Subject: Robot to check our shelves at night

Hello,

Our library's automation team wants a shelf-scanning robot. It drives along the bookcases after closing, reads the 13.56 MHz RFID tags in the books and reports which are missing or out of order. Staff now do this by hand, and misplaced books stay lost for weeks. We would build ten a year for our branches, assemble them ourselves and look after them with hand tools. One technician must be able to change the battery or a tag reader's antenna without taking the robot apart.

The tags lie between 250 and 1700 mm above the floor. Our bookcase fronts wander up to 60 mm either side of the planned path. Now and then a book stands 10 mm into the robot's way. It must not be damaged, and nothing that reaches toward the shelf may push with more than 50 N.

Parked, with everything drawn in, the robot may be 650 mm long, 600 mm wide and 1550 mm high, so that it fits our aisles and staff can see over it. It should weigh no more than 60 kg. It must travel at 0.4 m/s between bookcases, on carpet and vinyl, and take the 1:12 ramps between our reading rooms.

Our technicians work only on low voltage, so please stay at 24 V. Allow a mean draw of 130 W and six hours on one charge, with recharging in ten hours during the day.

Cleaners and guards are about at night. The robot must stop by itself for anyone in its path. It needs an emergency stop, after which it starts again only by hand.

We can spend 20,000 euros on each robot for parts and outside work, with any tooling spread over the first ten.

Kind regards,
Library automation team

---

## What the shelves and ramps ask

Tags over 1450 mm of height must be read by a machine that parks under 1550 mm. The reader must follow a shelf that wanders 120 mm in all. I size for the full 60 kg.

- Ramp 1:12: 60 × 9.81 × 0.083 = 49 N, plus about 12 N rolling.
- Energy: 130 W × 6 h = 780 Wh.
- Ten a year at this price rules out injection moulds. Stock profile, laser-cut plate, prints and thermoformed covers carry the design.

## Choices that set the layout

| Question | Taken | Alternative | Why it loses |
|---|---|---|---|
| Covering the height | two 250 × 260 antennas on a lift | fixed column | needs six panels, and its top at 1700 mm breaks the height limit |
| Lift | two stages of 300 mm | one stage of 600 mm | its rail ends at 835 + 31 + 600 = 1466 mm; with the 154 mm for stay, plugs and rim, 1620 mm |
| Drive wheels | sprung, between four unsprung swivel casters | fixed | at a ramp's foot they hang 0.083 × 192 × 218 / 410 = 8.5 mm in the air |
| Wheel motors | right-angle, along the side walls | in line | motor, brake and encoder are 128 mm long; from 135 mm out they end 7 mm from the middle, where the 144 mm battery lies |
| Antenna angle | free swivel with springs | driven swivel | two more motors, drivers and cables for each robot; the price decides |

## A base that keeps its grip

Each gearmotor rides on two upright rails, with 9.5 mm of drop and 13.5 mm of rise. A spring of 3.2 N/mm, pressed from 88 to 69.5 mm, gives about 60 N. With the strut's own 4 kg, each wheel presses with about 100 N, and with about 73 N when it drops at the ramp.

- Torque: 61 / 2 × 0.0975 = 3.0 N m a wheel, against 5 rated and 12 peak.
- Friction needed at the ramp's foot: 30.5 / 73 = 0.42.
- Bearings: if one wheel carries all 589 N, the outer 6002 takes 589 × 35.5 / 18 = 1.2 kN, under half its static rating.

The casters stand close together, so a cellular buffer inside each spring touches after 1.5 mm of rise. The drive wheels, 360 mm apart, then prop the robot sideways.

## The lift inside the tower

A ball screw raises the stage. A 2 mm rope over two 40 mm sheaves raises the carriage twice as far. The carriage, about 6 kg with arms and heads, therefore counts twice, and the 5 kg stage once: 17 × 9.81 = 167 N.

- Servo torque with a 10 mm lead and a 2:1 belt: 167 × 0.010 / (2π × 0.9 × 2) = 0.15 N m, against 0.32.
- Speed: 50 mm/s for the stage takes 600 rpm of the servo's 3000.
- A ball screw runs back under load, so the servo has a power-off brake.
- Both arms pushing 20 N at the antennas' top edges, with the lift up, give 20 × (0.83 + 1.65) = 50 N m at the deck. They push 132 mm ahead of the front 40 × 40 upright, which may therefore take almost twice that. Counting only the profile's corners, that is about 29 MPa.

A load cell at the rope's fixed end stops lowering when the rope goes slack.

## Arms that follow the books

Each arm slides 150 mm on a size-12 rail through two fixed blocks. A stepper drives a rack through an 18-tooth, module 0.8 pinion.

- Force: 0.35 N m / 7.2 mm = 49 N at most, limited to 20 N by current, because 42 N on the upper arm could tip the robot. Moving 1.6 kg to 150 mm/s in 0.1 s takes 2.4 N, plus friction, against those 20 N.
- Blocks: the 9 N head at full reach loads the outer one with 9 × 377 / 45.6 = 74 N. A 20 N push on the middle of the lower antenna, 165 mm under the rail, adds 20 × 165 / 45.6 = 72 N. A size-12 block bears over 1 kN.

The antenna's upright edges slope back 16 mm, so a proud book turns the head, which has 15 degrees each way. A light barrier reports any turn beyond 3.5 degrees, and the robot stops.

## Materials and processes for ten a year

| Pieces | Material | Process | What it asks of the shape |
|---|---|---|---|
| Tub, end panels, angle, tray | 5052 | laser, brake | one inside radius, 4 mm |
| Deck, stage, carriage and arm plates | 6061, 6 mm | laser, drilled in jigs | flat, holes square to the face |
| Uprights and posts | 6063 slot profile | sawn | fastened by slot nuts; uprights and stage posts also by end threads |
| Legs, pillars, housings, wheel hubs | 6061 | turned | round; legs and pillars threaded on the axis |
| Crown, screw bracket, nut bridge, head mounts | 6061 | milled | pockets open to the cutter |
| Racks, pinions | C45 | cut, hobbed | straight teeth |
| Skirt and tower halves | ABS, 3 mm | thermoformed, routed | open shells, bonded lugs |
| Cable combs, guards, lugs | PETG, ABS | printed | flat foot to stand on |
| Spiders, antenna trays | acetal, ABS | laser, routed | nylon screws by the loop |

## Bought parts and stopping

Bought in: gearmotors, servo, steppers, guides, ball screw, casters, a 25.6 V 40 Ah battery, RFID reader, computer, contactors, safety relay, two contact bumpers and a scanner with safety-rated fields.

Even at 0.5 m/s down a ramp, with friction of 0.5, braking is (100 − 49) / 60 = 0.85 m/s². The robot stops in 147 mm, plus 50 mm of reaction. The scanner's field reaches 300 mm ahead of the bumper.

The wheel controller holds the robot to 0.4 m/s on the level, 0.3 down ramps and 0.1 backing. While an arm is out, it gives each wheel 2 N m at most. A ramp takes 3, so there the arms stay drawn in.

## Leads that travel 600 mm

Six cables hang in one loop between the electronics tray and a boom on the carriage. The loop's bottom moves half as far as the carriage. Slotted combs take the cables with their plugs on. From the carriage, slack bows serve the arms.

## Building and servicing

1. Fit wheels and struts to the tub. Build the mast on the deck and screw it down against the springs.
2. Run the stage onto its rails and only then tighten the front one. Fit carriage, rope and arms.
3. Fit electronics, covers, heads, battery and, last, the tail panel with its bumper.

The battery slides out behind after the tail panel with its bumper, the hatch and the stop are off, and the leads of the bumper and the battery are unplugged. The back casters must stand straight for this: turned inward, they block its way. An antenna comes off after two plugs and four screws.

## Check against the brief

| Target | Verdict |
|---|---|
| Tags from 250 to 1700 mm | antennas sweep 205 to 1889 mm and overlap by 36 mm: met; reading, and finding missing or misplaced books from it, to be tested |
| Shelf wander ±60 mm | met: ±75 mm about mid-stroke |
| Book 10 mm in the way | to be tested |
| Push under 50 N | steady push of an arm met, 20 N as set; an impact, or a snag while the robot drives, to be tested. In a snag the wheels could push with 100 N, so they are held to 2 N m each while an arm is out: 2 × 2 / 0.0975 = 41 N. The lift presses an antenna down with 59 − 30 = 29 N before the load cell stops it, but up with 100 / 2 = 50 N before its driver does: no margin, so that limit must be set lower |
| 650 × 600 × 1550 mm | met: about 627 × 517 × 1396 mm |
| 60 kg | estimated 58 kg before ballast, 57 of pieces and 1 of cables; to be weighed with it |
| 0.4 m/s | met on vinyl: 0.51 m/s, held to 0.4; the drag on carpet must be measured, and stay under the 41 N that the wheels give with an arm out |
| 1:12 ramp | torque met; grip to be tested |
| 24 V, 130 W | 24 V met; draw to be tested |
| Six hours | met at 130 W: 1024 / 130 = 7.9 h, and until age leaves 780 / 1024 = 76% of the capacity |
| Recharge in 10 h | met: 5 h at 6 A switched off, about 9 h switched on |
| Stops for people, restart by hand | built in; when backing, only at a touch of the rear bumper, with 16 mm to stop in against 35 mm of foam; to be tested |
| Battery and antenna service | met, with the back casters set straight for the battery |
| 20,000 euros | not costed, which takes quotes for parts, outside work and a tenth of the covers' moulds; serving it: no injection moulds, stock profiles, undriven swivels |

Weak spots:

- The footprint is small for the height. With the lift up, I estimate that 55 N at the rim tips the robot forward and 50 N sideways. 42 N from the upper arm at 1.76 m would do slightly more than that, and from both arms together more still, so they stop on their gap sensors, and their limit is 20 N at every height: with the lift up, 20 × (1.89 + 1.07) = 59 N m, against the 70 that tip it. Against people leaning on it, wheels and casters must stand wider, with ballast low down; 83 mm of width but only 2 kg are free, so weight must first be saved elsewhere, and the gain has to be worked out.
- When a book pushes the head's leading edge back 10 mm, the trailing edge swings about as far toward the shelf. The gap that the arms keep isn't set yet; it must be larger than this, and still allow reading.
- The antennas stand 27 mm ahead of the bumper, guarded only by the scanner and their own sensors. These open at 120 mm but sit 24 mm behind the antenna's edge, which leaves 96. Speed is therefore held to 0.4 m/s on the level (48 + 40 = 88 mm to stop, so close that it must be tested) and 0.3 down ramps (53 + 30 = 83 mm).
- The robot backs blind. A bumper on the tail panel, a little wider than the wheels, therefore stands at least 35 mm behind the skirt. From 0.1 m/s down a ramp the robot stops in 6 + 10 = 16 mm, which leaves 19 mm for the foam to switch in; that must be tested. The skirt's flanks, 20 mm further out on each side, stay bare, so the bumper must be widened to cover them.
- The tower's slot has no seal, so fingers and dust can reach the rails and the rope. It needs a cover that lets the arms pass.

Not yet in the model that follows, and needed before release:

- wider stance with ballast
- wider rear bumper
- cover for the tower's slot
- lower force limit for the lift

design.py (build123d, millimetres) builds the pieces and their assembly, and ends with product, the parts list, where each made piece names the folder of its shop programs. Its other words: bodies: what moves as one, the first standing still; joins: how the copies of a body hold; joints: a tree, each at 0 in the pose drawn; stops: copies that meet at the end of a range; couples: gears, screws, belts and cables; rolls: how it runs on the floor; springs: their two ends; cables: drawn only; order: each copy with the way it comes from, and how far; show: about six seconds of the product at work; along: threaded on before the wire is fixed; bends: pressed aside as the other moves; yearly: how many are made in a year; spec: the ratings, loads, sizes and flows of such a product; drives: what moves each axis; tools: tool points with their payload; unit: two parts of one bought reducer or screw. Part 1 of 5:

FILE: design.py
"""Library shelf-scanning robot: a differential-drive base, a two-stage lift and two sliding arms with RFID antennas.

It drives toward -x, where the slot is. The shelf is on its right, at +y.
"""
import math
from collections import namedtuple
from functools import cache

from build123d import *


UP, DOWN, BACK, FRONT, RIGHT, LEFT = (0, 0, 1), (0, 0, -1), (1, 0, 0), (-1, 0, 0), (0, 1, 0), (0, -1, 0)
BOTH, SIDES, ENDS, ARMS = (1, -1), ("right", "left"), ("front", "back"), ("lower", "upper")
PITCH = {3: 0.5, 4: 0.7, 5: 0.8, 6: 1, 8: 1.25, 10: 1.5}  # ISO metric coarse
CLEARANCE = {3: 3.4, 4: 4.5, 5: 5.5, 6: 6.6, 8: 9, 10: 11}  # ISO 273 medium
SINK, RECESS = 2.24, 1  # ISO 10642 head over thread; how far it is let in where the thread needs the length
CLINCH_SHANK, WASHER_T = 1.4, 1  # a clinch nut's hole over its thread; ISO 7089 M5
PLATE, SHEET, BEND_R = 6, 3, 4

# ---- Covers. Each row is half a ring of corners (x, y, z), from the front ridge round to the back ridge.
WALL = 3
HEM = [(-250, 0, 150), (-238, 152, 150), (-126, 226, 150), (36, 220, 150), (62, 214, 150), (142, 194, 150), (218, 90, 150), (224, 0, 150)]
SHOULDER = [(-259, 0, 335), (-246, 157, 333), (-128, 232, 339), (38, 220, 346), (70, 212, 384), (241, 180, 385), (248, 90, 385), (254, 0, 385)]
NECK = [(-180, 0, 392), (-172, 144, 384), (-82, 159, 386), (28, 159, 390), (70, 159, 405), (235, 146, 404), (239, 80, 404), (243, 0, 404)]
COLLAR = [(-176, 0, 560), (-168, 144, 560), (-82, 159, 560), (28, 159, 560), (70, 159, 560), (218, 146, 560), (222, 80, 560), (226, 0, 560)]
TOWER_FOOT = [(-177, 0, 450), (-169, 144, 450), (-82, 159, 450), (28, 159, 450), (70, 159, 450), (230, 146, 450), (234, 80, 450), (238, 0, 450)]
TOWER_HEAD = [(-177, 0, 1430), (-169, 144, 1430), (-82, 159, 1430), (28, 159, 1430), (70, 159, 1430), (120, 146, 1430), (124, 80, 1430), (128, 0, 1430)]
SKIRT_BLENDS, TOWER_BLENDS = (16, 22, 12, 12, 14, 16), (36, 40, 12, 20, 20, 16)  # how far each upright corner is rounded
CREASE_BLENDS = (0.04, 0.1, 0.22, 0.1)  # share of each facet that the shoulder's and the neck's rounding takes
SIDE_Y = COLLAR[2][1] - WALL  # inside of the flat flanks
SEAM_Z, SEAM_GAP, SPLIT_Y, TOP_Z, GLUE_LINE = 480, 1, 0.15, 1396, 0.08
HEM_Z, HEM_FRONT_Z, HEM_RAMP = 175, 235, (-232, -122)
RIM = [(-180, 1310), (-30, 1350), (112, TOP_Z)]  # the slanted top, an arc
SEAM = [(-150, SEAM_Z), (30, 500), (195, 540)]  # the top of the skirt rises toward the back, an arc
SLOT_HALF = 96
LUG_Y, LUG_HIGH, LUG_WIDE, LUG_PAD = 141, 16, 24, 40
PIN_X, TOP_LUG_X, COVER_POST_TOP, PIN_COLLAR = 25, -15, 474, 14
FRONT_LUG, BACK_LUG = (-218, 90), (191, 122)
HATCH_HALF, HATCH_TOP, HATCH_R, HATCH_GAP, HATCH_LUG = 76, 368, 8, 0.6, (212, 55)  # for the battery and the fuses
SEAM_TAB_Z = (590, 960, 1330)
STOP_BUTTON, RESET_BUTTON, BRAKE_RELEASE = (-50, 840), (-50, 910), (-50, 975)  # y, z on the back wall, low enough that a blow of the palm does not tip the robot

# ---- Base
WHEEL_D, WHEEL_W, TRACK = 195, 45, 360
AXLE_Z = WHEEL_D / 2
FLOOR_Z, TUB_X, TUB_Y, TUB_FLANGE_Y, DECK_Z = 37, 155, 140, 168, 231
DECK_TOP = DECK_Z + PLATE
END_X, END_Y, END_LAP_X, END_T = (200, 216), 100, 128, 2
END_Z, END_TOPS = 102, (222, HEM_Z - 3)  # the tail panel comes off under the hem
BATTERY, BATTERY_PLAY = (240, 144, 167), (0.5, 1)  # it slides in from behind, with so much room at each side and above
BATTERY_STOP, BATTERY_GUIDE, BATTERY_POST_D, BATTERY_POSTS = (16, 80, 10), (220, 14, 10), 20, [(-92, 0), (62, -22)]
SWITCH_X, SWITCH_Y, SWITCH_Z, SWITCH_WINDOW = 220, 19, 264, 32  # the main switch and the charge inlet stand on the deck and look through the hatch
CASTER_H, CASTER_D, CASTER_TRAIL, CASTER_STEM, CASTER_BARREL = 90, 60, 22, 20, 30
FRONT_CASTER, FRONT_LEG, BACK_CASTER = (-214, 130), (-177, 94), (196, 90)  # the battery slides out between the back pair
CASTER_TOP = CASTER_H + PLATE
CASTER_SPOTS = [(x, s * y) for x, y in (FRONT_CASTER, BACK_CASTER) for s in BOTH]
LEG_SPOTS = [(FRONT_LEG[0], s * FRONT_LEG[1]) for s in BOTH]
# The robot stands on four rigid casters. Each drive wheel rides on two upright rails, and a spring and its own weight press it down with 100 N.
# At the foot of a 1:12 ramp it drops 8 and keeps 73 N. A hard stop that begins to lift a pair of casters unloads the wheels, and they slip.
STRUT_TRAVEL, STRUT_AT, STRUT_RAIL, STRUT_RAIL_X, STRUT_RAIL_Z = (-9.5, 13.5), (14, 118), 100, 51, 50
STRUT_SPRING_D, STRUT_WIRE, STRUT_COILS, STRUT_FREE = 24, 2.2, 7, 88
# A long cellular buffer in the spring takes up load as soon as a wheel rises, so the drive wheels, which stand wider than the casters, prop the robot sideways.
STRUT_BUFFER, STRUT_BUFFER_GAP = (16, 22), 1.5
GEARBOX, GEARBOX_Y = (36, 58), 135  # how far it reaches from the axle: to the sides and down, and up and inward; where its face lies
HOUSING_PCD, HUB_PCD = 56, 46
WHEEL_BEARINGS, HUB_AT, HUB_LONG, WEB_AT = (5, 23), 32, 27, 49  # along the axle, from the gearbox's face
KEY, KEY_AT = (4, 20), (-16, 46)  # DIN 6885 A
BUMPER_X, BUMPER_Y, BUMPER_Z, BUMPER_T = -231, (-180, 140), (86, 124), 36  # its back, its ends, its height under the scanner's plane, its depth at the ends, 20 ahead of the skirt
BUMPER_NOSE = -300  # it bows out 39 ahead of the skirt and 28 ahead of the scanner
REAR_BUMPER_Y, REAR_BUMPER_Z, REAR_BUMPER_T, REAR_BUMPER_NOSE = (210, -210), (102, 140), 51, 300  # on the tail panel, wider than the wheels and at least 35 behind the skirt
REAR_SOCKET = (END_X[1] - 10, -31, 121)  # the tip of its socket, inside the panel
SCANNER_AT, SCANNER_TOP, SCANNER_BOLTS, SCANNER_PILLARS = (-230, 212), 189, 40, [(-42, 20), (-42, -20)]
DECK_PORTS, PORT_D = [(150, -104), (58, 110), (-160, 0)], 20  # for the leads of the battery with the rear bumper and of the two wheels, all clear of the battery's way

# ---- Mast and lift
UPRIGHT, UPRIGHT_X, UPRIGHT_Y, MAST_TOP = 40, (-70, 66), -69, 1242
PROFILES = {40: (8.2, 4.3, 20.2, 12.2, 6.8), 30: (8.2, 2.2, 16.5, 9, 6.8), 20: (6.2, 1.8, 11, 6.1, 4.2)}  # slot, lip, room, depth, core
RAIL_PITCH, RAIL_END, RAIL_H, BLOCK_H, BLOCK_BOLTS, BLOCK_LONG = 60, 20, 15, 28, 26, 61.4  # size 15, HGR15 with HGH15CA
MAST_RAIL, MAST_RAIL_Z, STAGE_RAIL, STAGE_RAIL_Z = 820, 422, 640, 552
TIE_Z, TIE_HIGH = (456, 832, 1207), 40
FLAG_X, FLAG_HIGH, SWITCH_GAP, SWITCH_LONG = (-30, 20), 40, 2, 80
GUSSET_HIGH, GUSSET_HALF, GUSSET_FOOT = 150, 60, 30
STAGE_TRAVEL, LEAD = 300, 10
SCREW_X, DRIVE_Z, BELT_CENTRES, PULLEY_Z = -30, 279, 71.6, 256  # belt 250-5M on 28 and 14 teeth
DRIVE_TOP = DRIVE_Z + PLATE
PULLEY_D = (43.4, 21.1)
THRUST_FLOOR, THRUST_PCD, SERVO_PCD = 4, 42, 46
THRUST_TOP = DRIVE_TOP + THRUST_FLOOR + 16
DRIVE_PILLARS = [(SCREW_X + 28 * s, y) for s in BOTH for y in (-26, 98)]
GUARD_SCREW_Y, SERVO_FLANGE, SERVO_SHAFT = (112, -40), 5, 25
BAR_T = 12  # screw bracket and nut bridge
BRACKET_Z = TIE_Z[1] - BAR_T / 2
# At both ends of the stroke the stage's plates stay 30 off the screw bracket and its blocks 25, and the buffers between them give way to a finger.
BUFFER_AT, LIFT_BUFFER, BUFFER_H = (-8, -18), (20, 30), 10

# ---- Stage and carriage
STAGE_POST, STAGE_X, STAGE_Z = 30, (-111, 27), (440, 1210)
STAGE_FRONT, STAGE_BACK = STAGE_X[0] - STAGE_POST / 2, STAGE_X[1] + STAGE_POST / 2
STAGE_PLATE_Z, STAGE_PLATE_HIGH = (471, 893), 50
NUT_PCD = 38  # DIN 69051-5, 16 x 10
CROWN_HIGH, CROWN_SLOT, CROWN_FLOOR = 50, 15, 17
SHEAVE_X, SHEAVE_UP, SHEAVE_D, ROPE_D, ROPE_STUD = (-128.5, -84.5), 40, 40, 2, 20
ROPE_X = (SHEAVE_X[0] - SHEAVE_D / 2, SHEAVE_X[1] + SHEAVE_D / 2)
POST, POST_X, POST_Y, POST_Z = 20, -170, 72, (SEAM_Z + 25, 1185)  # a finger's room over the sill
CARRIAGE_PLATE_Z, ROPE_LUG_UP, ROPE_LUG = (585, 835), 47, (11, 34, 12)
CATCH_BLOCK, CATCH_BUFFER_OUT = (28, 20, 50), 20.5
LOAD_CELL, ROPE_TAKE_UP, JAM_NUT = (16, 40), 5, 4.7  # the rope's fixed terminal screws that far in or out of the cell
BOOM_Z, BOOM_END, COMB_X, LOOP_Y, LOOP_TOP_Z, LOOP_LOW_Z = 1085, 96, 56, (28, 98), 885, 500
LANE_D, LANE_PITCH = (5, 3, 3, 5, 3, 3), 8  # motor, coaxial and sensor cable of each arm
LANES = len(LANE_D)

# ---- Arms
ARM_Z, ARM_TRAVEL = (508, 1064), (-25, 125)
CARRIER_X = POST_X - POST / 2 - PLATE  # its front face
SLIDE_H, SLIDE_Z, SLIDE_Y, SLIDE_BOLTS = 13, -8, (47.2, 92.8), 20  # size 12, MGN12H
BAR_X = CARRIER_X - SLIDE_H - PLATE  # its front face
BAR_Y, BAR_HIGH = (-118, 158), 40
ARM_RAIL, ARM_RAIL_Y, ARM_RAIL_PITCH = 250, -105, 25
ARM_BUFFER_Y, ARM_BUFFER_D, DOG_D = (-112, 152), 8, 7
DOG_Y = (ARM_BUFFER_Y[0] + ARM_TRAVEL[1] + (ARM_BUFFER_D + DOG_D) / 2, ARM_BUFFER_Y[1] + ARM_TRAVEL[0] - (ARM_BUFFER_D + DOG_D) / 2)
MODULE, TEETH, BACKLASH, FACE_W = 0.8, 18, 0.06, 8
RACK_Y, RACK_Z, RACK_SCREW_Z, RACK_SCREW_Y = (-98, 76), (12.5, 22.5), 16, (-86, -11, 64)
MOTOR_Y, MOTOR_BOLTS = 40.5, 31  # NEMA 17
MOTOR_Z = RACK_Z[1] - MODULE + MODULE * TEETH / 2
HOME_AT = (-35, 14)
CARRIER_FIXINGS = [(-POST_Y, 4), (-POST_Y, 26), (POST_Y, 14), (POST_Y, 40)]
MOUNT_SCREW_Y, MOUNT_PIN_Y, MOUNT_SCREW_Z = (128, 150), 139, 3
CLIP_AT, CLIP_REACH, CLIP_BORE, CLIP_W, CLIP_T = (-207, 182), 12, 6.4, 9, 1.5  # the P-clip for a head's two leads
MAST_CLIP_AT, MAST_CLIP_BORE, CROSSING_Z = (34, 13), 9.5, 715  # the mast's leads leave the loom under the tower's buttons, and rise through a clip on the middle tie

# ---- Heads, measured from the swivel's axis
SWIVEL_AT, SWIVEL_RANGE = (-202, 254), 15
MOUNT_HIGH, MOUNT_TONGUE, HORN = 20, 10, (32.5, 12)
HUB_Y, HUB_HALF, EAR_Y, EAR_Z, EAR_R = 20, (36, 24), -12, (11.1, 18.9), 12
VANE, VANE_Y, VANE_Z = (3, 20), -5, 15  # a pin in the hub's upper ear darkens a light barrier while the head is within 3.5 degrees of straight
SENSOR_BOX, SENSOR_BOX_Y, BOX_SPACER, BOX_PORTS, BOX_PORT = (110, 20, 14), -54, (7, 14), (-45, -15, 15, 45), (9, 5)
SPRING_X, SPRING_D, SPRING_WIRE, SPRING_FITTED, SPRING_FREE, SPRING_POCKET = 19.5, 9, 1.2, 22, 29, 2
SPIDER_BOLTS, SPIDER_T = (28, 16), 10
RIB, SPIDER_NODE, SPIDER_BELT_Z, SPIDER_FOOT = 7, (29, 86), 18, (40, -52)
PANEL, PANEL_RIM, PANEL_BACK, PANEL_FLOOR = (250, 260, 20), 7, 2, 3.5
LEAD_IN, LEAD_IN_ANGLE = 16, 30  # on the face's upright edges: a book that stands so far proud turns the head away from the shelf
SONAR, SONAR_X, SONAR_WINDOW = (10.4, 27, 14), 94, 9  # inside the panel at its middle height, where each lead-in ends
EDGE_SONAR_Z, EDGE_GROOVE = -28, 13.5  # one more at each upright edge looks along the shelf, through a groove in the lead-in
TIP_X, TIP_Z, ROW_PITCH = 112.5, 56, 78
PANEL_ROWS = [(k - 1.5) * ROW_PITCH for k in range(4)]
PANEL_UP = (TIP_Z - PANEL_ROWS[0], TIP_Z - PANEL_ROWS[1])  # the lower panel hangs by its first two rows, the upper stands on its middle ones
SPIDER_Y = HUB_Y + PLATE + SPIDER_T
PANEL_Y = SPIDER_Y + PANEL[2]
LOOP_BOARD, FEED_AT = (170, 224, 1), (48, -104)
TRIMMER_AT = (FEED_AT[0] + 16.5, FEED_AT[1] + 14)  # between the ribs of either spider
HEAD_SOCKETS = {"Antenna socket": ((-52, -108), 6.35, 8), "Sensor socket": ((52, -108), 8, 11)}  # place, thread, nut: SMA and M8
SOCKET_PROUD, SOCKET_TAIL, SOCKET_FLAT, SOCKET_NUT = 13, 7, 0.4, 2

# ---- Electronics
TRAY_X, TRAY_Y, TRAY_TOP, TRAY_FLANGE, TRAY_FOOT = UPRIGHT_X[1] + UPRIGHT / 2, (-125, 115), 900, 24, 30
TRAY_FACE = TRAY_X + SHEET
TRAY_FIXINGS_Z, TRAY_FEET_Y = (410, 870), (-90, 80)
Unit = namedtuple("Unit", "y z wide high deep plugs aside", defaults=[0])  # screws over the upright stand aside, to end in its slot
UNITS = {
    "Wheel controller": Unit(-68, 330, 84, 116, 30, 7),
    "Lift driver": Unit(-72, 482, 76, 100, 34, 6, 3),
    "First contactor": Unit(-8, 448, 40, 44, 44, 3),
    "Second contactor": Unit(-8, 516, 40, 44, 44, 3),
    "Precharge relay": Unit(23, 450, 18, 40, 40, 2),
    "Precharge resistor": Unit(23, 516, 18, 40, 16, 2),
    "Safety relay": Unit(68, 482, 66, 100, 44, 14),
    "Computer": Unit(-60, 622, 104, 117, 40, 6, -9),
    "RFID reader": Unit(58, 628, 85, 130, 31, 4),
    "Lower arm driver": Unit(-88, 772, 52, 96, 24, 4, 19),
    "Upper arm driver": Unit(-28, 772, 52, 96, 24, 4, 19),
}
PLUG_PITCH, PLUG_ROW, PLUG_H, UNIT_FLANGE = 20, 16, 8, 4
BOARD_T, BOARD_R, BOARD_LIFT, BOARD_INSET, BOARD_PLUG_H, USB_H = 1.6, 4, 8, 5, 11, 5
BOARDS = {"Power board": (46, 338, 116, 150), "Sensor board": (56, 772, 92, 110)}  # y, z, wide, high
BOARD_PLUGS = {
    "Power board": {"battery": (-44, -57), "contactor": (-44, -38), "wheels": (-44, -16), "lift": (-44, 16), "lower arm": (-44, 36), "upper arm": (-44, 56),
                    "charge": (47, -55), "charge return": (6, -68), "safety": (48, -36), "reader": (48, -16), "computer": (48, 16), "scanner": (48, 36), "sensors": (48, 56)},
    "Sensor board": {"top": (-36, 34), "bottom": (-36, 17), "home": (-36, 0), "top light": (-36, -17), "skirt light": (-36, -34),
                     "supply": (38, 34), "upper head": (36, 8), "lower head": (36, -20), "usb": (0, -17)},
}


# ======================================================================== features

def at(x=0, y=0, z=0, way=UP, x_dir=None):
    """A place whose z axis points along way."""
    return Plane((x, y, z), x_dir=x_dir, z_dir=way).location


def ring_of(d, count, start=45):
    return [(d / 2 * math.cos(a), d / 2 * math.sin(a)) for a in (math.radians(start + 360 * k / count) for k in range(count))]


def square_of(wide, high=None, x=0, y=0):
    return [(x + s * wide / 2, y + t * (high or wide) / 2) for s in BOTH for t in BOTH]


def level(spots, z):
    return [(x, y, z) for x, y in spots]


def mirrored(half):
    """An outline from its half at +y."""
    return half + [(x, -y) for x, y in reversed(half)]


def outline(points, radius=0, plane=Plane.XY):
    with BuildSketch(plane) as sketch:
        with BuildLine():
            FilletPolyline(*points, radius=radius, close=True) if radius else Polyline(*points, close=True)
        make_face()
    return sketch.sketch


def bent(points, thick, radius, plane):
    """The section of a bent sheet, from the corners of its middle line."""
    with BuildSketch(plane) as sketch:
        with BuildLine():
            FilletPolyline(*points, radius=radius + thick / 2)
        trace(line_width=thick)
    return sketch.sketch


def pad(x0, x1, y0, y1, z0, z1, radius=0, mode=Mode.ADD):
    extrude(outline([(x0, y0), (x1, y0), (x1, y1), (x0, y1)], radius, Plane.XY.offset(z0)), z1 - z0, UP, mode=mode)


def boss(d, long, start=(0, 0, 0), way=UP, mode=Mode.ADD):
    with Locations(at(*start, way)):
        Cylinder(d / 2, long, align=(Align.CENTER, Align.CENTER, Align.MIN), mode=mode)


def bore(d, long, start=(0, 0, 0), way=UP):
    boss(d, long, start, way, Mode.SUBTRACT)


def hexagon(across, z0, z1, mode=Mode.ADD):
    extrude(outline(ring_of(across / math.cos(math.pi / 6), 6, 0), 0, Plane.XY.offset(z0)), z1 - z0, UP, mode=mode)


def turned(profile):
    """Revolves (radius, z) about z."""
    revolve(outline(profile, 0, Plane.XZ), Axis.Z)


def slot(wide, a, b, plane=Plane.XY):
    with BuildSketch(plane) as sketch:
        SlotCenterPoint(((a[0] + b[0]) / 2, (a[1] + b[1]) / 2), b, wide)
    return sketch.sketch


# kind: clear, sunk (countersunk), tap, fine (pitch 1), ream, plain, flat (flat-bottomed). A blind thread is drilled three pitches deeper.
# recess: how far a countersunk head lies under the face.
Holes = namedtuple("Holes", "kind size spots depth way blind recess", defaults=(PLATE, DOWN, False, 0))


def hole_d(holes):
    return CLEARANCE[holes.size] if holes.kind in ("clear", "sunk") else holes.size


def drill(*groups):
    down = (Align.CENTER, Align.CENTER, Align.MIN)
    for holes in groups:
        with Locations(*[at(*spot, holes.way) for spot in holes.spots]):
            Cylinder(hole_d(holes) / 2, holes.depth, align=down, mode=Mode.SUBTRACT)
            if holes.kind == "sunk":
                head = SINK * holes.size / 2 + holes.recess
                Cone(head, 1, head - 1, align=down, mode=Mode.SUBTRACT)
            if holes.kind == "tap" and holes.blind:
                Cylinder((holes.size - PITCH[holes.size]) / 2, holes.depth + 3 * PITCH[holes.size], align=down, mode=Mode.SUBTRACT)


def seats(holes, *places, lift=0):
    """Where the heads of the screws in these holes lie, for each place of the piece."""
    return [place * at(*spot, -Vector(holes.way)) * Pos(0, 0, lift - holes.recess) for place in places for spot in holes.spots]


def threads(*groups):
    """The tapped holes of a bought unit."""
    return [{"male": False, "d": h.size, "pitch": PITCH[h.size], "from": list(spot), "to": list(Vector(spot) + Vector(h.way) * h.depth)} for h in groups for spot in h.spots]


def thread(male, d, z0, z1, pitch=None):
    return [{"male": male, "d": d, "pitch": pitch or PITCH[d], "from": [0, 0, z0], "to": [0, 0, z1]}]


# ======================================================================== standard parts

@cache
def cap_screw(d, long):
    head, key = {3: (5.5, 2.5), 4: (7, 3), 5: (8.5, 4), 6: (10, 5), 8: (13, 6)}[d]
    with BuildPart() as part:
        turned([(0, -long), (d / 2, -long), (d / 2, 0), (head / 2, 0), (head / 2, 0.9 * d), (head / 2 - 0.1 * d, d), (0, d)])
        hexagon(key, 0.45 * d, d, Mode.SUBTRACT)
    return part.part


@cache
def button_screw(d, long, pan=False):
    head, high = (d, 0.78 * d) if pan else (0.95 * d, 0.55 * d)
    with BuildPart() as part:
        turned([(0, -long), (d / 2, -long), (d / 2, 0), (head, 0), (head, 0.25 * high), (0.75 * head, 0.75 * high), (0.45 * head, high), (0, high)])
        hexagon(0.6 * d, 0.3 * high, high, Mode.SUBTRACT)
    return part.part


@cache
def sunk_screw(d, long):
    with BuildPart() as part:
        turned([(0, -long), (d / 2, -long), (d / 2, (1 - SINK) * d / 2), (SINK * d / 2, 0), (0, 0)])
        hexagon(0.6 * d, -0.4 * d, 0, Mode.SUBTRACT)
    return part.part


@cache
def set_screw(d, long):
    with BuildPart() as part:
        turned([(0, -long), (0.38 * d, -long), (d / 2, 0.12 * d - long), (d / 2, 0), (0, 0)])
        hexagon(d / 2, -0.4 * long, 0, Mode.SUBTRACT)
    return part.part


@cache
def sleeve(inside, outside, long, z=0):
    """Washers, inserts, clips and bearing rings."""
    with BuildPart() as part:
        boss(outside, long, (0, 0, z))
        bore(inside, long, (0, 0, z))
    return part.part


BEARINGS = {"6002": (15, 20.4, 32, 9), "7001": (12, 17.1, 28, 8), "6000": (10, 15.1, 26, 8), "626": (6, 10.2, 19, 6)}  # bore, inner ring, outside, width


def inner_ring(size):
    inside, ring, _, wide = BEARINGS[size]
    return sleeve(inside, ring, wide)


def outer_ring(size):
    _, ring, outside, wide = BEARINGS[size]
    return sleeve(ring + 0.5, outside, wide)


@cache
def hex_nut(d, across, high):
    with BuildPart() as part:
        hexagon(across, 0, high)
        bore(d, high)
    return part.part


@cache
def clinch_nut(d):
    shank, body = (d + CLINCH_SHANK) / 2, {4: 3.95, 5: 4.35}[d]
    with BuildPart() as part:
        turned([(d / 2, -0.9), (shank, -0.9), (shank, 0), (body, 0), (body, 2), (d / 2, 2)])
    return part.part


@cache
def lock_nut(d):
    across, flats, high = {5: (8, 4.7, 6.2), 10: (16, 8.4, 11.4)}[d]
    with BuildPart() as part:
        hexagon(across, 0, flats)
        boss(across - 0.5, high)
        bore(d, high)
    return part.part


@cache
def dowel(d, long=12):
    with BuildPart() as part:
        turned([(0, 0), (0.4 * d, 0), (d / 2, 0.1 * d), (d / 2, long - 0.1 * d), (0.4 * d, long), (0, long)])
    return part.part


@cache
def p_clip(inside):
    """Its foot lies on z = 0, and its eye runs along y."""
    eye = (-CLIP_REACH, -CLIP_W / 2, inside / 2 + CLIP_T)
    with BuildPart() as part:
        pad(-CLIP_REACH, CLIP_W / 2, -CLIP_W / 2, CLIP_W / 2, 0, CLIP_T)
        boss(inside + 2 * CLIP_T, CLIP_W, eye, RIGHT)
        bore(inside, CLIP_W, eye, RIGHT)
        bore(CLEARANCE[4], CLIP_T)
    return part.part


@cache
def slot_nut(d):
    """T-slot nut, M6 for slot 8 and M5 for slot 6. Its shoulders lie on z = 0, and the slot runs along y."""
    neck, wide, thick, long = (3.9, 6, 4, 16) if d == 6 else (2.9, 4.8, 3, 10)
    half = [(neck, 1.3), (neck, 0), (wide, 0), (wide, -1), (wide - 1.6, -thick)]
    with BuildPart() as part:
        extrude(outline(half + [(-x, z) for x, z in reversed(half)], 0, Plane.XZ), long / 2, both=True)
        bore(d, 8, (0, 0, -thick))
    return part.part


@cache
def key():
    with BuildPart() as part:
        extrude(slot(KEY[0], (0, (KEY[0] - KEY[1]) / 2), (0, (KEY[1] - KEY[0]) / 2)), KEY[0])
    return part.part


@cache
def buffer(d, high, stud):
    with BuildPart() as part:
        boss(d, high)
        boss(stud, 5.5, way=DOWN)
    return part.part


STOP_PIN_COLLAR, STOP_PIN_HIGH = 3, 12


@cache
def stop_pin():
    with BuildPart() as part:
        boss(5, STOP_PIN_HIGH + 5.5, (0, 0, -5.5))
        boss(ARM_BUFFER_D, STOP_PIN_COLLAR)
        hexagon(2.5, STOP_PIN_HIGH - 2.5, STOP_PIN_HIGH, Mode.SUBTRACT)
    return part.part


@cache
def barrel_sensor(d, ahead, behind):
    """A threaded sensor with its lock nut on z = 0; it looks along -z."""
    with BuildPart() as part:
        boss(d, ahead + behind, (0, 0, -ahead))
        hexagon(d + 5, 0, 4)
    return part.part


@cache
def grommet(d):
    with BuildPart() as part:
        turned([(d / 2 - 2, -2), (d / 2 + 3, -2), (d / 2 + 3, 0), (d / 2, 0), (d / 2, PLATE), (d / 2 + 3, PLATE), (d / 2 + 3, PLATE + 2), (d / 2 - 2, PLATE + 2)])
    return part.part


@cache
def board_spacer():
    with BuildPart() as part:
        hexagon(5.5, 0, BOARD_LIFT)
        boss(3, SHEET, way=DOWN)
        bore(3, 6, (0, 0, BOARD_LIFT), DOWN)
    return part.part


@cache
def panel_unit(d, head_d, head_high, long, mushroom=False):
    """A switch or socket for a round panel hole; the panel's face is z = 0."""
    with BuildPart() as part:
        boss(d, long, way=DOWN)
        boss(d + 6, 3)
        boss(head_d * 0.5 if mushroom else head_d, head_high)
        if mushroom:
            boss(head_d, 12, (0, 0, head_high - 12))
            fillet(part.edges().group_by(Axis.Z)[-1], 6)
    return part.part


def mini_rail_holes(long):
    return Holes("clear", 3, [(0, 3.5, ARM_RAIL_PITCH * (k + 0.5)) for k in range(long // ARM_RAIL_PITCH)], 4, LEFT)


# ======================================================================== base

TUB_INSIDE = TUB_Y - SHEET
DECK_FIXINGS = [(x, s * (TUB_FLANGE_Y - 10)) for s in BOTH for x in (-130, 0, 130)]
LAP_FIXINGS = [[(END_LAP_X + 12, END_Z + 12), (END_LAP_X + 12, top - 12)] for top in END_TOPS]
BATTERY_STOP_X = (BATTERY[0] + BATTERY_STOP[0]) / 2 + 0.5
BATTERY_STOP_HOLES = Holes("clear", 5, [(0, s * 28, BATTERY_STOP[2]) for s in BOTH], BATTERY_STOP[2])
BATTERY_GUIDE_Y = (BATTERY[1] + BATTERY_GUIDE[1]) / 2 + BATTERY_PLAY[0]
BATTERY_GUIDE_TAPS = Holes("tap", 5, [(s * 70, 0, 0) for s in BOTH], BATTERY_GUIDE[2], UP)
TUB_TO_GUIDES = Holes("clear", 5, [(x, s * BATTERY_GUIDE_Y, FLOOR_Z) for s in BOTH for x, _, _ in BATTERY_GUIDE_TAPS.spots], SHEET, UP)
TUB_TO_RAILS = [Holes("tap", 3, [(t * STRUT_RAIL_X, s * TUB_Y, STRUT_RAIL_Z + z) for t in BOTH for _, _, z in mini_rail_holes(STRUT_RAIL).spots], SHEET, (0, -s, 0)) for s in BOTH]
HOUSING_D, HOUSING_FLANGE_D, HOUSING_LONG, HOUSING_LIP = 42, 70, 35, (27, 2.6)  # the bearings have 0.4 between the lip and the gearbox's spigot
# each starts on the side where its nut is pressed in
CLINCH_HOLES = Holes("plain", 5 + CLINCH_SHANK, level(DECK_FIXINGS, DECK_Z - SHEET) + [(BATTERY_STOP_X, y, FLOOR_Z) for _, y, _ in BATTERY_STOP_HOLES.spots], SHEET, UP)
LAP_CLINCH_HOLES = [Holes("plain", 4 + CLINCH_SHANK, [(e * x, s * TUB_INSIDE, z) for e, spots in zip((-1, 1), LAP_FIXINGS) for x, z in spots], SHEET, (0, s, 0)) for s in BOTH]


@cache
def make_chassis_tub():
    floor, side, top = FLOOR_Z + SHEET / 2, TUB_Y - SHEET / 2, DECK_Z - SHEET / 2
    lip_x, lip_half, lip_top, relief, floor_end, tongue = -BATTERY[0] / 2 - 2, 58, FLOOR_Z + 30, 4, 126, BATTERY_STOP[1] / 2 + 4
    with BuildPart() as part:
        extrude(bent([(-TUB_FLANGE_Y, top), (-side, top), (-side, floor), (side, floor), (side, top), (TUB_FLANGE_Y, top)], SHEET, BEND_R, Plane.YZ), TUB_X, both=True)
        # the floor ends short of the casters; in front it folds up against the battery, and at the back a tongue carries the battery's stop
        for e in BOTH:
            pad(e * floor_end, e * TUB_X, -TUB_Y, TUB_Y, FLOOR_Z, CASTER_D + 6, mode=Mode.SUBTRACT)
        pad(lip_x + 10, -TUB_X, -lip_half - relief, lip_half + relief, FLOOR_Z, lip_top, 1.9, Mode.SUBTRACT)
        extrude(bent([(lip_x + 14, floor), (lip_x, floor), (lip_x, lip_top)], SHEET, BEND_R, Plane.XZ), lip_half, both=True)
        pad(floor_end - 10, BATTERY_STOP_X + 12, -tongue, tongue, FLOOR_Z, FLOOR_Z + SHEET, 4)
        # each axle's housing rises and falls in a slot
        extrude(slot(HOUSING_FLANGE_D + 3, *[(0, AXLE_Z + end) for end in STRUT_TRAVEL], Plane.XZ), TUB_Y, both=True, mode=Mode.SUBTRACT)
        pad(-95, 95, -50, 50, FLOOR_Z, FLOOR_Z + SHEET, 15, Mode.SUBTRACT)  # a window under the battery saves weight
        drill(TUB_TO_GUIDES, CLINCH_HOLES, *LAP_CLINCH_HOLES, *TUB_TO_RAILS)
    return part.part


@cache
def make_battery_stop():
    with BuildPart() as part:
        Box(*BATTERY_STOP, align=(Align.CENTER, Align.CENTER, Align.MIN))
        drill(BATTERY_STOP_HOLES)
    return part.part


@cache
def make_battery_guide():
    """Both ends taper, so that it leads the battery in whichever way it is fitted."""
    x, y = BATTERY_GUIDE[0] / 2, BATTERY_GUIDE[1] / 2
    with BuildPart() as part:
        extrude(outline(mirrored([(x, y - 4), (x - 20, y), (20 - x, y), (-x, y - 4)])), BATTERY_GUIDE[2], UP)
        drill(BATTERY_GUIDE_TAPS)
    return part.part


BATTERY_POST_LONG = DECK_Z - FLOOR_Z - SHEET - BATTERY[2] - BATTERY_PLAY[1]
BATTERY_POST_TAP = Holes("tap", 5, [(0, 0, BATTERY_POST_LONG)], 12, DOWN, True)


@cache
def make_battery_post():
    """It hangs under the deck and keeps the battery down."""
    with BuildPart() as part:
        boss(BATTERY_POST_D, BATTERY_POST_LONG)
        chamfer(part.edges().group_by(Axis.Z)[0], 3)
        drill(BATTERY_POST_TAP)
    return part.part


SWITCH_FOOT_X, SWITCH_HALF = SWITCH_X - 44, 40
MAIN_SWITCH, CHARGE_INLET = ((SWITCH_X, s * SWITCH_Y, SWITCH_Z) for s in (-1, 1))
SWITCH_TO_DECK = Holes("clear", 5, [(SWITCH_FOOT_X + 8, s * (SWITCH_HALF - 8), DECK_TOP + SHEET) for s in BOTH], SHEET)


@cache
def make_switch_bracket():
    x, z = SWITCH_X - SHEET / 2, DECK_TOP + SHEET / 2
    with BuildPart() as part:
        extrude(bent([(SWITCH_FOOT_X, z), (x, z), (x, SWITCH_Z + 19)], SHEET, BEND_R, Plane.XZ), SWITCH_HALF, both=True)
        drill(SWITCH_TO_DECK, Holes("plain", 22.3, [MAIN_SWITCH, CHARGE_INLET], SHEET, FRONT))
    return part.part


LAP_HOLES = [[Holes("clear", 4, [(x, s * (TUB_Y + END_T), z) for x, z in spots], END_T, (0, -s, 0)) for s in BOTH] for spots in LAP_FIXINGS]
PANEL_TO_BUMPER = Holes("clear", 5, [(END_X[1] - END_T, y, REAR_SOCKET[2]) for y in (-62, 0, 62)], END_T, BACK)


def end_panel(k):
    face, lap = END_X[k] - END_T / 2, TUB_Y + END_T / 2
    path = mirrored([(END_LAP_X, lap), (face - lap + END_Y, lap), (face, END_Y)])
    extrude(bent(path, END_T, BEND_R, Plane.XY.offset(END_Z)), END_TOPS[k] - END_Z, UP)
    drill(*LAP_HOLES[k])


@cache
def make_nose_panel():
    with BuildPart() as part:
        end_panel(0)
    return part.part


@cache
def make_tail_panel():
    with BuildPart() as part:
        end_panel(1)
        drill(PANEL_TO_BUMPER, Holes("plain", 10, [(END_X[1] - END_T, *REAR_SOCKET[1:])], END_T, BACK))
    return part.part


GUSSET_FEET = [(-GUSSET_FOOT + 10, s * (GUSSET_HALF - 18)) for s in BOTH]
DECK_TO_TUB = Holes("clear", 5, level(DECK_FIXINGS, PLATE))
DECK_TO_LEGS = Holes("clear", 8, level(LEG_SPOTS + CASTER_SPOTS[2:], PLATE))
STRUT_SPOTS = [(s * STRUT_AT[0], s * STRUT_AT[1]) for s in BOTH]
DECK_TO_STRUTS = Holes("clear", 6, level(STRUT_SPOTS, PLATE))
DECK_TO_BATTERY_POSTS = Holes("clear", 5, level(BATTERY_POSTS, PLATE))
DECK_TO_HATCH = Holes("clear", 5, [(HATCH_LUG[0], s * HATCH_LUG[1], 0) for s in BOTH], way=UP)
CORNER_HOLES = 0.765  # of a profile's size, apart
DECK_DOWELS = Holes("ream", 4.98, [(x + s * CORNER_HOLES * UPRIGHT / 2, UPRIGHT_Y + s * CORNER_HOLES * UPRIGHT / 2, PLATE) for x in UPRIGHT_X for s in BOTH])
DECK_TO_DRIVE = Holes("clear", 5, level(DRIVE_PILLARS, 0), way=UP)
DECK_TO_POSTS = Holes("sunk", 5, [(PIN_X, s * LUG_Y, 0) for s in BOTH], way=UP)
DECK_TO_LUGS = Holes("clear", 5, [(x, s * y, 0) for s in BOTH for x, y in (FRONT_LUG, BACK_LUG)], way=UP)
DECK_TO_UPRIGHTS = Holes("clear", 8, [(x, UPRIGHT_Y, 0) for x in UPRIGHT_X], way=UP)
DECK_HOLES = [DECK_TO_TUB, DECK_TO_LEGS, DECK_TO_STRUTS, DECK_TO_DRIVE, DECK_TO_POSTS, DECK_TO_LUGS, DECK_TO_HATCH, DECK_TO_UPRIGHTS, DECK_DOWELS,
              DECK_TO_BATTERY_POSTS, Holes("tap", 5, [(x, y, PLATE) for x, y, _ in SWITCH_TO_DECK.spots]),
              Holes("tap", 4, [(SCREW_X, y, PLATE) for y in GUARD_SCREW_Y]),
              Holes("tap", 6, [(x - UPRIGHT / 2 + u, UPRIGHT_Y + v, PLATE) for x in UPRIGHT_X for u, v in GUSSET_FEET]
                    + [(TRAY_X + TRAY_FOOT - 10, y, PLATE) for y in TRAY_FEET_Y])]


@cache
def make_deck():
    with BuildPart() as part:
        extrude(outline(mirrored([(222, 80), (176, TUB_FLANGE_Y), (-168, TUB_FLANGE_Y), (-232, 112)]), 10), PLATE, UP)
        drill(Holes("plain", PORT_D, level(DECK_PORTS, PLATE)), *DECK_HOLES)
        # windows over the battery save weight
        pad(-145, -82, 16, 112, 0, PLATE, 12, Mode.SUBTRACT)
        pad(16, 74, -4, 88, 0, PLATE, 12, Mode.SUBTRACT)
    return part.part


SCANNER_PLACE = Pos(*SCANNER_AT) * Rot(0, 0, 135)  # it looks ahead and at the shelf
ANGLE_HALF = 76
BUMPER_FIXINGS = [(BUMPER_X + 21, k * (ANGLE_HALF - 14)) for k in (-1, 0, 1)]
NOSE_TO_PILLARS = Holes("clear", 5, [tuple((SCANNER_PLACE * Pos(x, y)).position) for x, y in SCANNER_PILLARS], way=UP)
NOSE_TO_LEGS = Holes("clear", 8, level(LEG_SPOTS, 0), way=UP)
NOSE_PLATE_HOLES = [Holes("clear", 10, level(CASTER_SPOTS[:2], PLATE)), NOSE_TO_LEGS, NOSE_TO_PILLARS, Holes("tap", 5, level(BUMPER_FIXINGS, PLATE)),
                    Holes("plain", 10, [(FRONT_LUG[0], s * FRONT_LUG[1], PLATE) for s in BOTH])]  # a driver reaches the skirt's screws through these


@cache
def make_nose_plate():
    """It carries the front casters and the scanner, and its front edge backs the bumper."""
    front, back, side, (x, y) = BUMPER_X + 0.5, FRONT_LEG[0] + 20, FRONT_LEG[1] + 20, SCANNER_AT
    with BuildPart() as part:
        extrude(outline([(back, -side), (back, side), (-194, side + 26), (-194, 160), (-174, y - 18), (x + 22, y + 36), (x - 18, y + 40), (x - 40, y + 18), (x - 36, y - 22),
                         (front, y - 54), (front, BUMPER_Y[0]), (-194, BUMPER_Y[0]), (-194, -side - 26)], 10), PLATE, UP)
        drill(*NOSE_PLATE_HOLES)
    return part.part


PILLAR_THREAD, END_THREAD = 12, 22  # depth of M5 and of M8
PILLARS = {"Front leg": (30, DECK_Z - CASTER_TOP), "Back leg": (30, DECK_Z - CASTER_H), "Drive pillar": (12, DRIVE_Z - DECK_TOP),
           "Scanner pillar": (10, SCANNER_TOP - CASTER_TOP), "Cover post": (16, COVER_POST_TOP - DECK_TOP)}


def end_threads(low, high):
    return [Holes("tap", 5, [(0, 0, z)], PILLAR_THREAD, way, True) for z, way in ((low, UP), (high, DOWN))]


def pillar_threads(name):
    """A back leg takes the caster's stem at its foot."""
    low, high = end_threads(0, PILLARS[name][1])
    return {"Front leg": [hole._replace(size=8, depth=END_THREAD) for hole in (low, high)],
            "Back leg": [low._replace(size=10, depth=CASTER_STEM + 3), high._replace(size=8, depth=END_THREAD)]}.get(name, [low, high])


def pillar(name):
    d, long = PILLARS[name]
    with BuildPart() as part:
        boss(d, long)
        chamfer(part.edges().filter_by(GeomType.CIRCLE), 0.5)
        drill(*pillar_threads(name))
    return part.part


@cache
def make_front_leg():
    return pillar("Front leg")


@cache
def make_back_leg():
    return pillar("Back leg")


STRUT_FOOT_Z = AXLE_Z + GEARBOX[1]
STRUT_SEAT_LONG, STRUT_FITTED = (DECK_Z - STRUT_FOOT_Z - STRUT_BUFFER[1] - STRUT_BUFFER_GAP) / 2, DECK_Z - STRUT_FOOT_Z - 2 * SHEET
STRUT_SEAT_TAPS = [Holes("tap", 6, [(0, 0, 0)], 14, UP, True), Holes("tap", 6, [(0, 0, STRUT_SEAT_LONG)], 7, DOWN, True)]
DROOP_PAD = (20, 20, AXLE_Z - GEARBOX[0] + STRUT_TRAVEL[0] - FLOOR_Z - SHEET)


@cache
def make_strut_seat():
    """One stands on the gearbox and carries the buffer, and one hangs under the deck. Their noses guide the spring."""
    flange, nose = STRUT_SPRING_D / 2 + 1, STRUT_SPRING_D / 2 - STRUT_WIRE - 0.3
    with BuildPart() as part:
        turned([(0, 0), (flange, 0), (flange, SHEET), (nose, SHEET), (nose, STRUT_SEAT_LONG - 1), (nose - 1, STRUT_SEAT_LONG), (0, STRUT_SEAT_LONG)])
        drill(*STRUT_SEAT_TAPS)
    return part.part


@cache
def droop_pad():
    with BuildPart() as part:
        Box(*DROOP_PAD, align=(Align.CENTER, Align.CENTER, Align.MIN))
        fillet(part.edges().filter_by(Axis.Z), 3)
    return part.part


@cache
def make_strut_spring():
    with BuildPart() as part:
        boss(STRUT_SPRING_D, STRUT_FITTED)
        bore(STRUT_SPRING_D - 2 * STRUT_WIRE, STRUT_FITTED)
    return part.part


@cache
def make_drive_pillar():
    return pillar("Drive pillar")


@cache
def make_scanner_pillar():
    return pillar("Scanner pillar")


@cache
def make_cover_post():
    return pillar("Cover post")


HOUSING_FLANGE = TUB_Y + SLIDE_H - GEARBOX_Y  # it reaches through the tub's wall to the carrier
HOUSING_HOLES = Holes("clear", 5, level(ring_of(HOUSING_PCD, 4), HOUSING_FLANGE), HOUSING_FLANGE)
CARRIER_TO_HOUSING = Holes("clear", 5, level(ring_of(HOUSING_PCD, 4), PLATE))
CARRIER_TO_STRUT_BLOCKS = Holes("sunk", 3, [(u, v, PLATE) for s in BOTH for u, v in square_of(SLIDE_BOLTS, x=s * STRUT_RAIL_X)], recess=RECESS)


@cache
def make_wheel_carrier():
    """It lies in the wheel's dish, and joins the axle's housing to the two rail blocks."""
    end, high, waist = STRUT_RAIL_X + SLIDE_BOLTS / 2 + 8, SLIDE_BOLTS / 2 + 8, HOUSING_PCD / 2 + 2
    with BuildPart() as part:
        extrude(outline(mirrored([(end, high), (waist + 14, high), (waist - 4, waist), (4 - waist, waist), (-waist - 14, high), (-end, high)]), 4), PLATE, UP)
        bore(HOUSING_D + 0.3, PLATE)
        drill(CARRIER_TO_HOUSING, CARRIER_TO_STRUT_BLOCKS)
    return part.part


@cache
def make_axle_housing():
    seat, lip, deep = BEARINGS["6002"][2] / 2, HOUSING_LIP[0] / 2, HOUSING_LONG - HOUSING_LIP[1]
    with BuildPart() as part:
        turned([(seat + 0.5, 0), (HOUSING_FLANGE_D / 2, 0), (HOUSING_FLANGE_D / 2, HOUSING_FLANGE), (HOUSING_D / 2, HOUSING_FLANGE), (HOUSING_D / 2, HOUSING_LONG - 1), (HOUSING_D / 2 - 1, HOUSING_LONG),
                (lip, HOUSING_LONG), (lip, deep), (seat, deep), (seat, 0.5)])
        drill(HOUSING_HOLES)
    return part.part


AXLE_D, AXLE_COLLAR_D, AXLE_ENDS, AXLE_CENTRE, KEY_SEAT = 11.98, 19, (-32, HUB_AT + HUB_LONG - 1), 2, 2.5
AXLE_SEAT = BEARINGS["6002"][0] + 0.01  # m5
AXLE_STEPS = [(AXLE_D, AXLE_ENDS[0]), (AXLE_SEAT, WHEEL_BEARINGS[0] - 2), (AXLE_COLLAR_D, WHEEL_BEARINGS[0] + BEARINGS["6002"][3]),
              (AXLE_SEAT, WHEEL_BEARINGS[1]), (AXLE_D, HUB_AT - 0.5)]  # diameter, and where it starts


@cache
def make_axle():
    with BuildPart() as part:
        for (d, start), end in zip(AXLE_STEPS, [z for _, z in AXLE_STEPS[1:]] + [AXLE_ENDS[1]]):
            boss(d, end - start, (0, 0, start))
        chamfer([e for e in part.edges().filter_by(GeomType.CIRCLE)
                 if e.arc_center.Z in AXLE_ENDS or (e.arc_center.Z in (AXLE_STEPS[1][1], AXLE_STEPS[4][1]) and e.radius > AXLE_D / 2 + 1)], 0.5)
        for z in KEY_AT:
            reach = (KEY[1] - KEY[0]) / 2
            extrude(slot(KEY[0], (0, z - reach), (0, z + reach), Plane.YZ.offset(6 - KEY_SEAT)), KEY[0], mode=Mode.SUBTRACT)
        drill(end_threads(*AXLE_ENDS)[1])
        with Locations((0, 0, AXLE_ENDS[0])):  # a centre for grinding
            Cone(AXLE_CENTRE, 0, AXLE_CENTRE, align=(Align.CENTER, Align.CENTER, Align.MIN), mode=Mode.SUBTRACT)
    return part.part


HUB_BORE, HUB_NOSE, HUB_PILOT_D, HUB_FLANGE_D, KEYWAY_TO = 12, (20, 5), 29.95, 60, 7.8
HUB_WEB = WEB_AT - HUB_AT
HUB_TAPS = Holes("tap", 5, level(ring_of(HUB_PCD, 4), HUB_WEB))


@cache
def make_wheel_hub():
    r, nose, pilot, flange = HUB_BORE / 2, HUB_NOSE[0] / 2, HUB_PILOT_D / 2, HUB_FLANGE_D / 2
    with BuildPart() as part:
        turned([(r, 0), (nose, 0), (nose, HUB_NOSE[1]), (pilot, HUB_NOSE[1]), (pilot, HUB_WEB - PLATE), (flange, HUB_WEB - PLATE), (flange, HUB_WEB), (pilot, HUB_WEB),
                (pilot, HUB_LONG - 1), (pilot - 1, HUB_LONG), (r, HUB_LONG)])
        pad(0, KEYWAY_TO, -KEY[0] / 2, KEY[0] / 2, 0, HUB_LONG, mode=Mode.SUBTRACT)
        drill(HUB_TAPS)
    return part.part


GEARMOTOR_TAPS = Holes("tap", 5, level(ring_of(HOUSING_PCD, 4), 0), 14)
GEARMOTOR_TOP_TAP = Holes("tap", 6, [(STRUT_AT[0], -GEARBOX[1], STRUT_AT[1] - GEARBOX_Y)], 8, RIGHT)
GEARMOTOR_PLUG = (150, -60, -29)

@cache
def gearmotor():
    """Gearbox, then motor, brake and encoder along x; its face lies on z = 0."""
    x, y, z = GEARMOTOR_PLUG
    with BuildPart() as part:
        pad(-GEARBOX[0], GEARBOX[0], -GEARBOX[1], GEARBOX[0], -GEARBOX[1], 0, 8)
        for d, start, long in ((56, 30, 90), (52, 120, 22), (44, 142, 16)):
            boss(d, long, (start, -31, z), BACK)
        boss(12, 12, (x, y + 12, z), LEFT)
        boss(31.96, WHEEL_BEARINGS[0])
        bore(26, 7, (0, 0, -2))
        bore(20.2, 58, way=DOWN)
        drill(GEARMOTOR_TAPS, GEARMOTOR_TOP_TAP)
    return part.part


@cache
def gearmotor_output():
    """The axle slides in it on its key; only the wheel bearings hold the axle lengthwise."""
    with BuildPart() as part:
        boss(20, 48, (0, 0, -2), DOWN)
        bore(HUB_BORE, 50, way=DOWN)
        pad(0, KEYWAY_TO, -KEY[0] / 2, KEY[0] / 2, -50, 0, mode=Mode.SUBTRACT)
    return part.part


WHEEL_MID, RIM_D = TRACK / 2 - GEARBOX_Y, 165
WHEEL_HOLES = Holes("clear", 5, level(ring_of(HUB_PCD, 4), WEB_AT + PLATE))


@cache
def wheel_rim():
    with BuildPart() as part:
        boss(RIM_D, WHEEL_W - 2, (0, 0, WHEEL_MID - WHEEL_W / 2 + 1))
        bore(RIM_D - 8, WHEEL_W, (0, 0, WHEEL_MID - WHEEL_W / 2))
        boss(RIM_D - 4, PLATE, (0, 0, WEB_AT))
        drill(WHEEL_HOLES, Holes("plain", 30, [(0, 0, WEB_AT + PLATE)] + level(ring_of(110, 6), WEB_AT + PLATE)))
    return part.part


@cache
def tyre():
    with BuildPart() as part:
        boss(WHEEL_D, WHEEL_W, (0, 0, WHEEL_MID - WHEEL_W / 2))
        fillet(part.edges().filter_by(GeomType.CIRCLE), 10)
        bore(RIM_D, WHEEL_W, (0, 0, WHEEL_MID - WHEEL_W / 2))
    return part.part


CASTER_AXLE = (CASTER_TRAIL, 0, CASTER_D / 2 - CASTER_H)


@cache
def caster_stem():
    with BuildPart() as part:
        boss(10, CASTER_STEM)
        hexagon(24, -5, 0)
        boss(CASTER_BARREL, 15, (0, 0, -5), DOWN)  # the barrel holds the swivel bearing
        bore(20.2, 14, (0, 0, -20))
    return part.part


@cache
def caster_fork():
    x, _, z = CASTER_AXLE
    with BuildPart() as part:
        extrude(outline([(-16, -20.2), (20, -20.2), (x + 8, z - 7), (x - 8, z - 7)], 3, Plane.XZ), 15, both=True)
        pad(-20, 40, -12, 12, z - 10, -25, mode=Mode.SUBTRACT)
        boss(20, 15, (0, 0, -21.2))
        boss(8, 26, (x, -13, z), RIGHT)
    return part.part


@cache
def caster_wheel():
    with BuildPart() as part:
        Cylinder(CASTER_D / 2, 23.6)
        fillet(part.edges().filter_by(GeomType.CIRCLE), 5)
        Cylinder(4.05, 24, mode=Mode.SUBTRACT)
    return part.part


BATTERY_PLUG = (BATTERY[0] / 2 + 8, -48, FLOOR_Z + SHEET + 135)


@cache
def battery():
    with BuildPart() as part:
        Box(*BATTERY, align=(Align.CENTER, Align.CENTER, Align.MIN))
        fillet(part.edges().filter_by(Axis.Y), 5)
        boss(18, 9, Vector(BATTERY_PLUG) - Vector(0, 0, FLOOR_Z + SHEET), FRONT)
        pad(BATTERY[0] / 2 - 10, BATTERY[0] / 2 + 22, -48, 48, 36, 52, 6)  # the handle
        pad(BATTERY[0] / 2, BATTERY[0] / 2 + 18, -42, 42, 36, 52, mode=Mode.SUBTRACT)
    return part.part


ANGLE_TO_PLATE = Holes("clear", 5, level(BUMPER_FIXINGS, CASTER_TOP + SHEET), SHEET)
ANGLE_TO_BUMPER = Holes("clear", 5, [(BUMPER_X + SHEET, y, BUMPER_Z[1] - 10) for _, y in BUMPER_FIXINGS], SHEET, FRONT)
BUMPER_TAPS = Holes("tap", 5, [(BUMPER_X, y, z) for _, y, z in ANGLE_TO_BUMPER.spots], 8, FRONT)


@cache
def make_bumper_angle():
    x, z = BUMPER_X + SHEET / 2, CASTER_TOP + SHEET / 2
    with BuildPart() as part:
        extrude(bent([(-END_X[0] - 2, z), (x, z), (x, BUMPER_Z[1] - 1)], SHEET, BEND_R, Plane.XZ), ANGLE_HALF, both=True)
        drill(ANGLE_TO_PLATE, ANGLE_TO_BUMPER)
    return part.part


@cache
def bumper():
    with BuildPart() as part:
        ends = [(BUMPER_X - BUMPER_T, y) for y in BUMPER_Y]
        with BuildSketch(Plane.XY.offset(BUMPER_Z[0])):
            with BuildLine():
                ThreePointArc(ends[0], (BUMPER_NOSE, sum(BUMPER_Y) / 2), ends[1])
                Polyline(ends[1], (BUMPER_X, BUMPER_Y[1]), (BUMPER_X, BUMPER_Y[0]), ends[0])
            make_face()
        extrude(amount=BUMPER_Z[1] - BUMPER_Z[0], dir=UP)
        fillet(part.edges().filter_by(GeomType.CIRCLE), 8)
        drill(BUMPER_TAPS)
    return part.part


REAR_BUMPER_TAPS = Holes("tap", 5, [(END_X[1], y, z) for _, y, z in PANEL_TO_BUMPER.spots], 10, BACK)


@cache
def rear_bumper():
    """It comes off with the tail panel, and its socket reaches through that."""
    with BuildPart() as part:
        back, ends = END_X[1], [(END_X[1] + REAR_BUMPER_T, y) for y in REAR_BUMPER_Y]
        with BuildSketch(Plane.XY.offset(REAR_BUMPER_Z[0])):
            with BuildLine():
                ThreePointArc(ends[0], (REAR_BUMPER_NOSE, 0), ends[1])
                Polyline(ends[1], (back, REAR_BUMPER_Y[1]), (back, REAR_BUMPER_Y[0]), ends[0])
            make_face()
        extrude(amount=REAR_BUMPER_Z[1] - REAR_BUMPER_Z[0], dir=UP)
        fillet(part.edges().filter_by(GeomType.CIRCLE), 8)
        boss(8, back - REAR_SOCKET[0], REAR_SOCKET, BACK)
        drill(REAR_BUMPER_TAPS)
    return part.part


ROOF_TO_SCANNER = Holes("sunk", 3, level(square_of(SCANNER_BOLTS), SHEET), SHEET)
ROOF_TO_PILLARS = Holes("clear", 5, level(SCANNER_PILLARS, SHEET), SHEET)
SCANNER_TAPS = Holes("tap", 3, level(square_of(SCANNER_BOLTS), 0), 7)


@cache
def make_scanner_roof():
    with BuildPart() as part:
        pad(-50, 33, -32, 32, 0, SHEET, 10)
        drill(ROOF_TO_SCANNER, ROOF_TO_PILLARS)
    return part.part


@cache
def scanner():
    """It hangs upside down: a square base, then the round optical head."""
    with BuildPart() as part:
        pad(-30, 30, -30, 30, -48, 0, 5)
        turned([(0, -48), (28, -48), (25, -75), (0, -75)])
        drill(SCANNER_TAPS)
    return part.part


@cache
def scanner_cap():
    with BuildPart() as part:
        boss(56, 12, (0, 0, -75), DOWN)
        fillet(part.edges().group_by(Axis.Z)[0], 4)
    return part.part
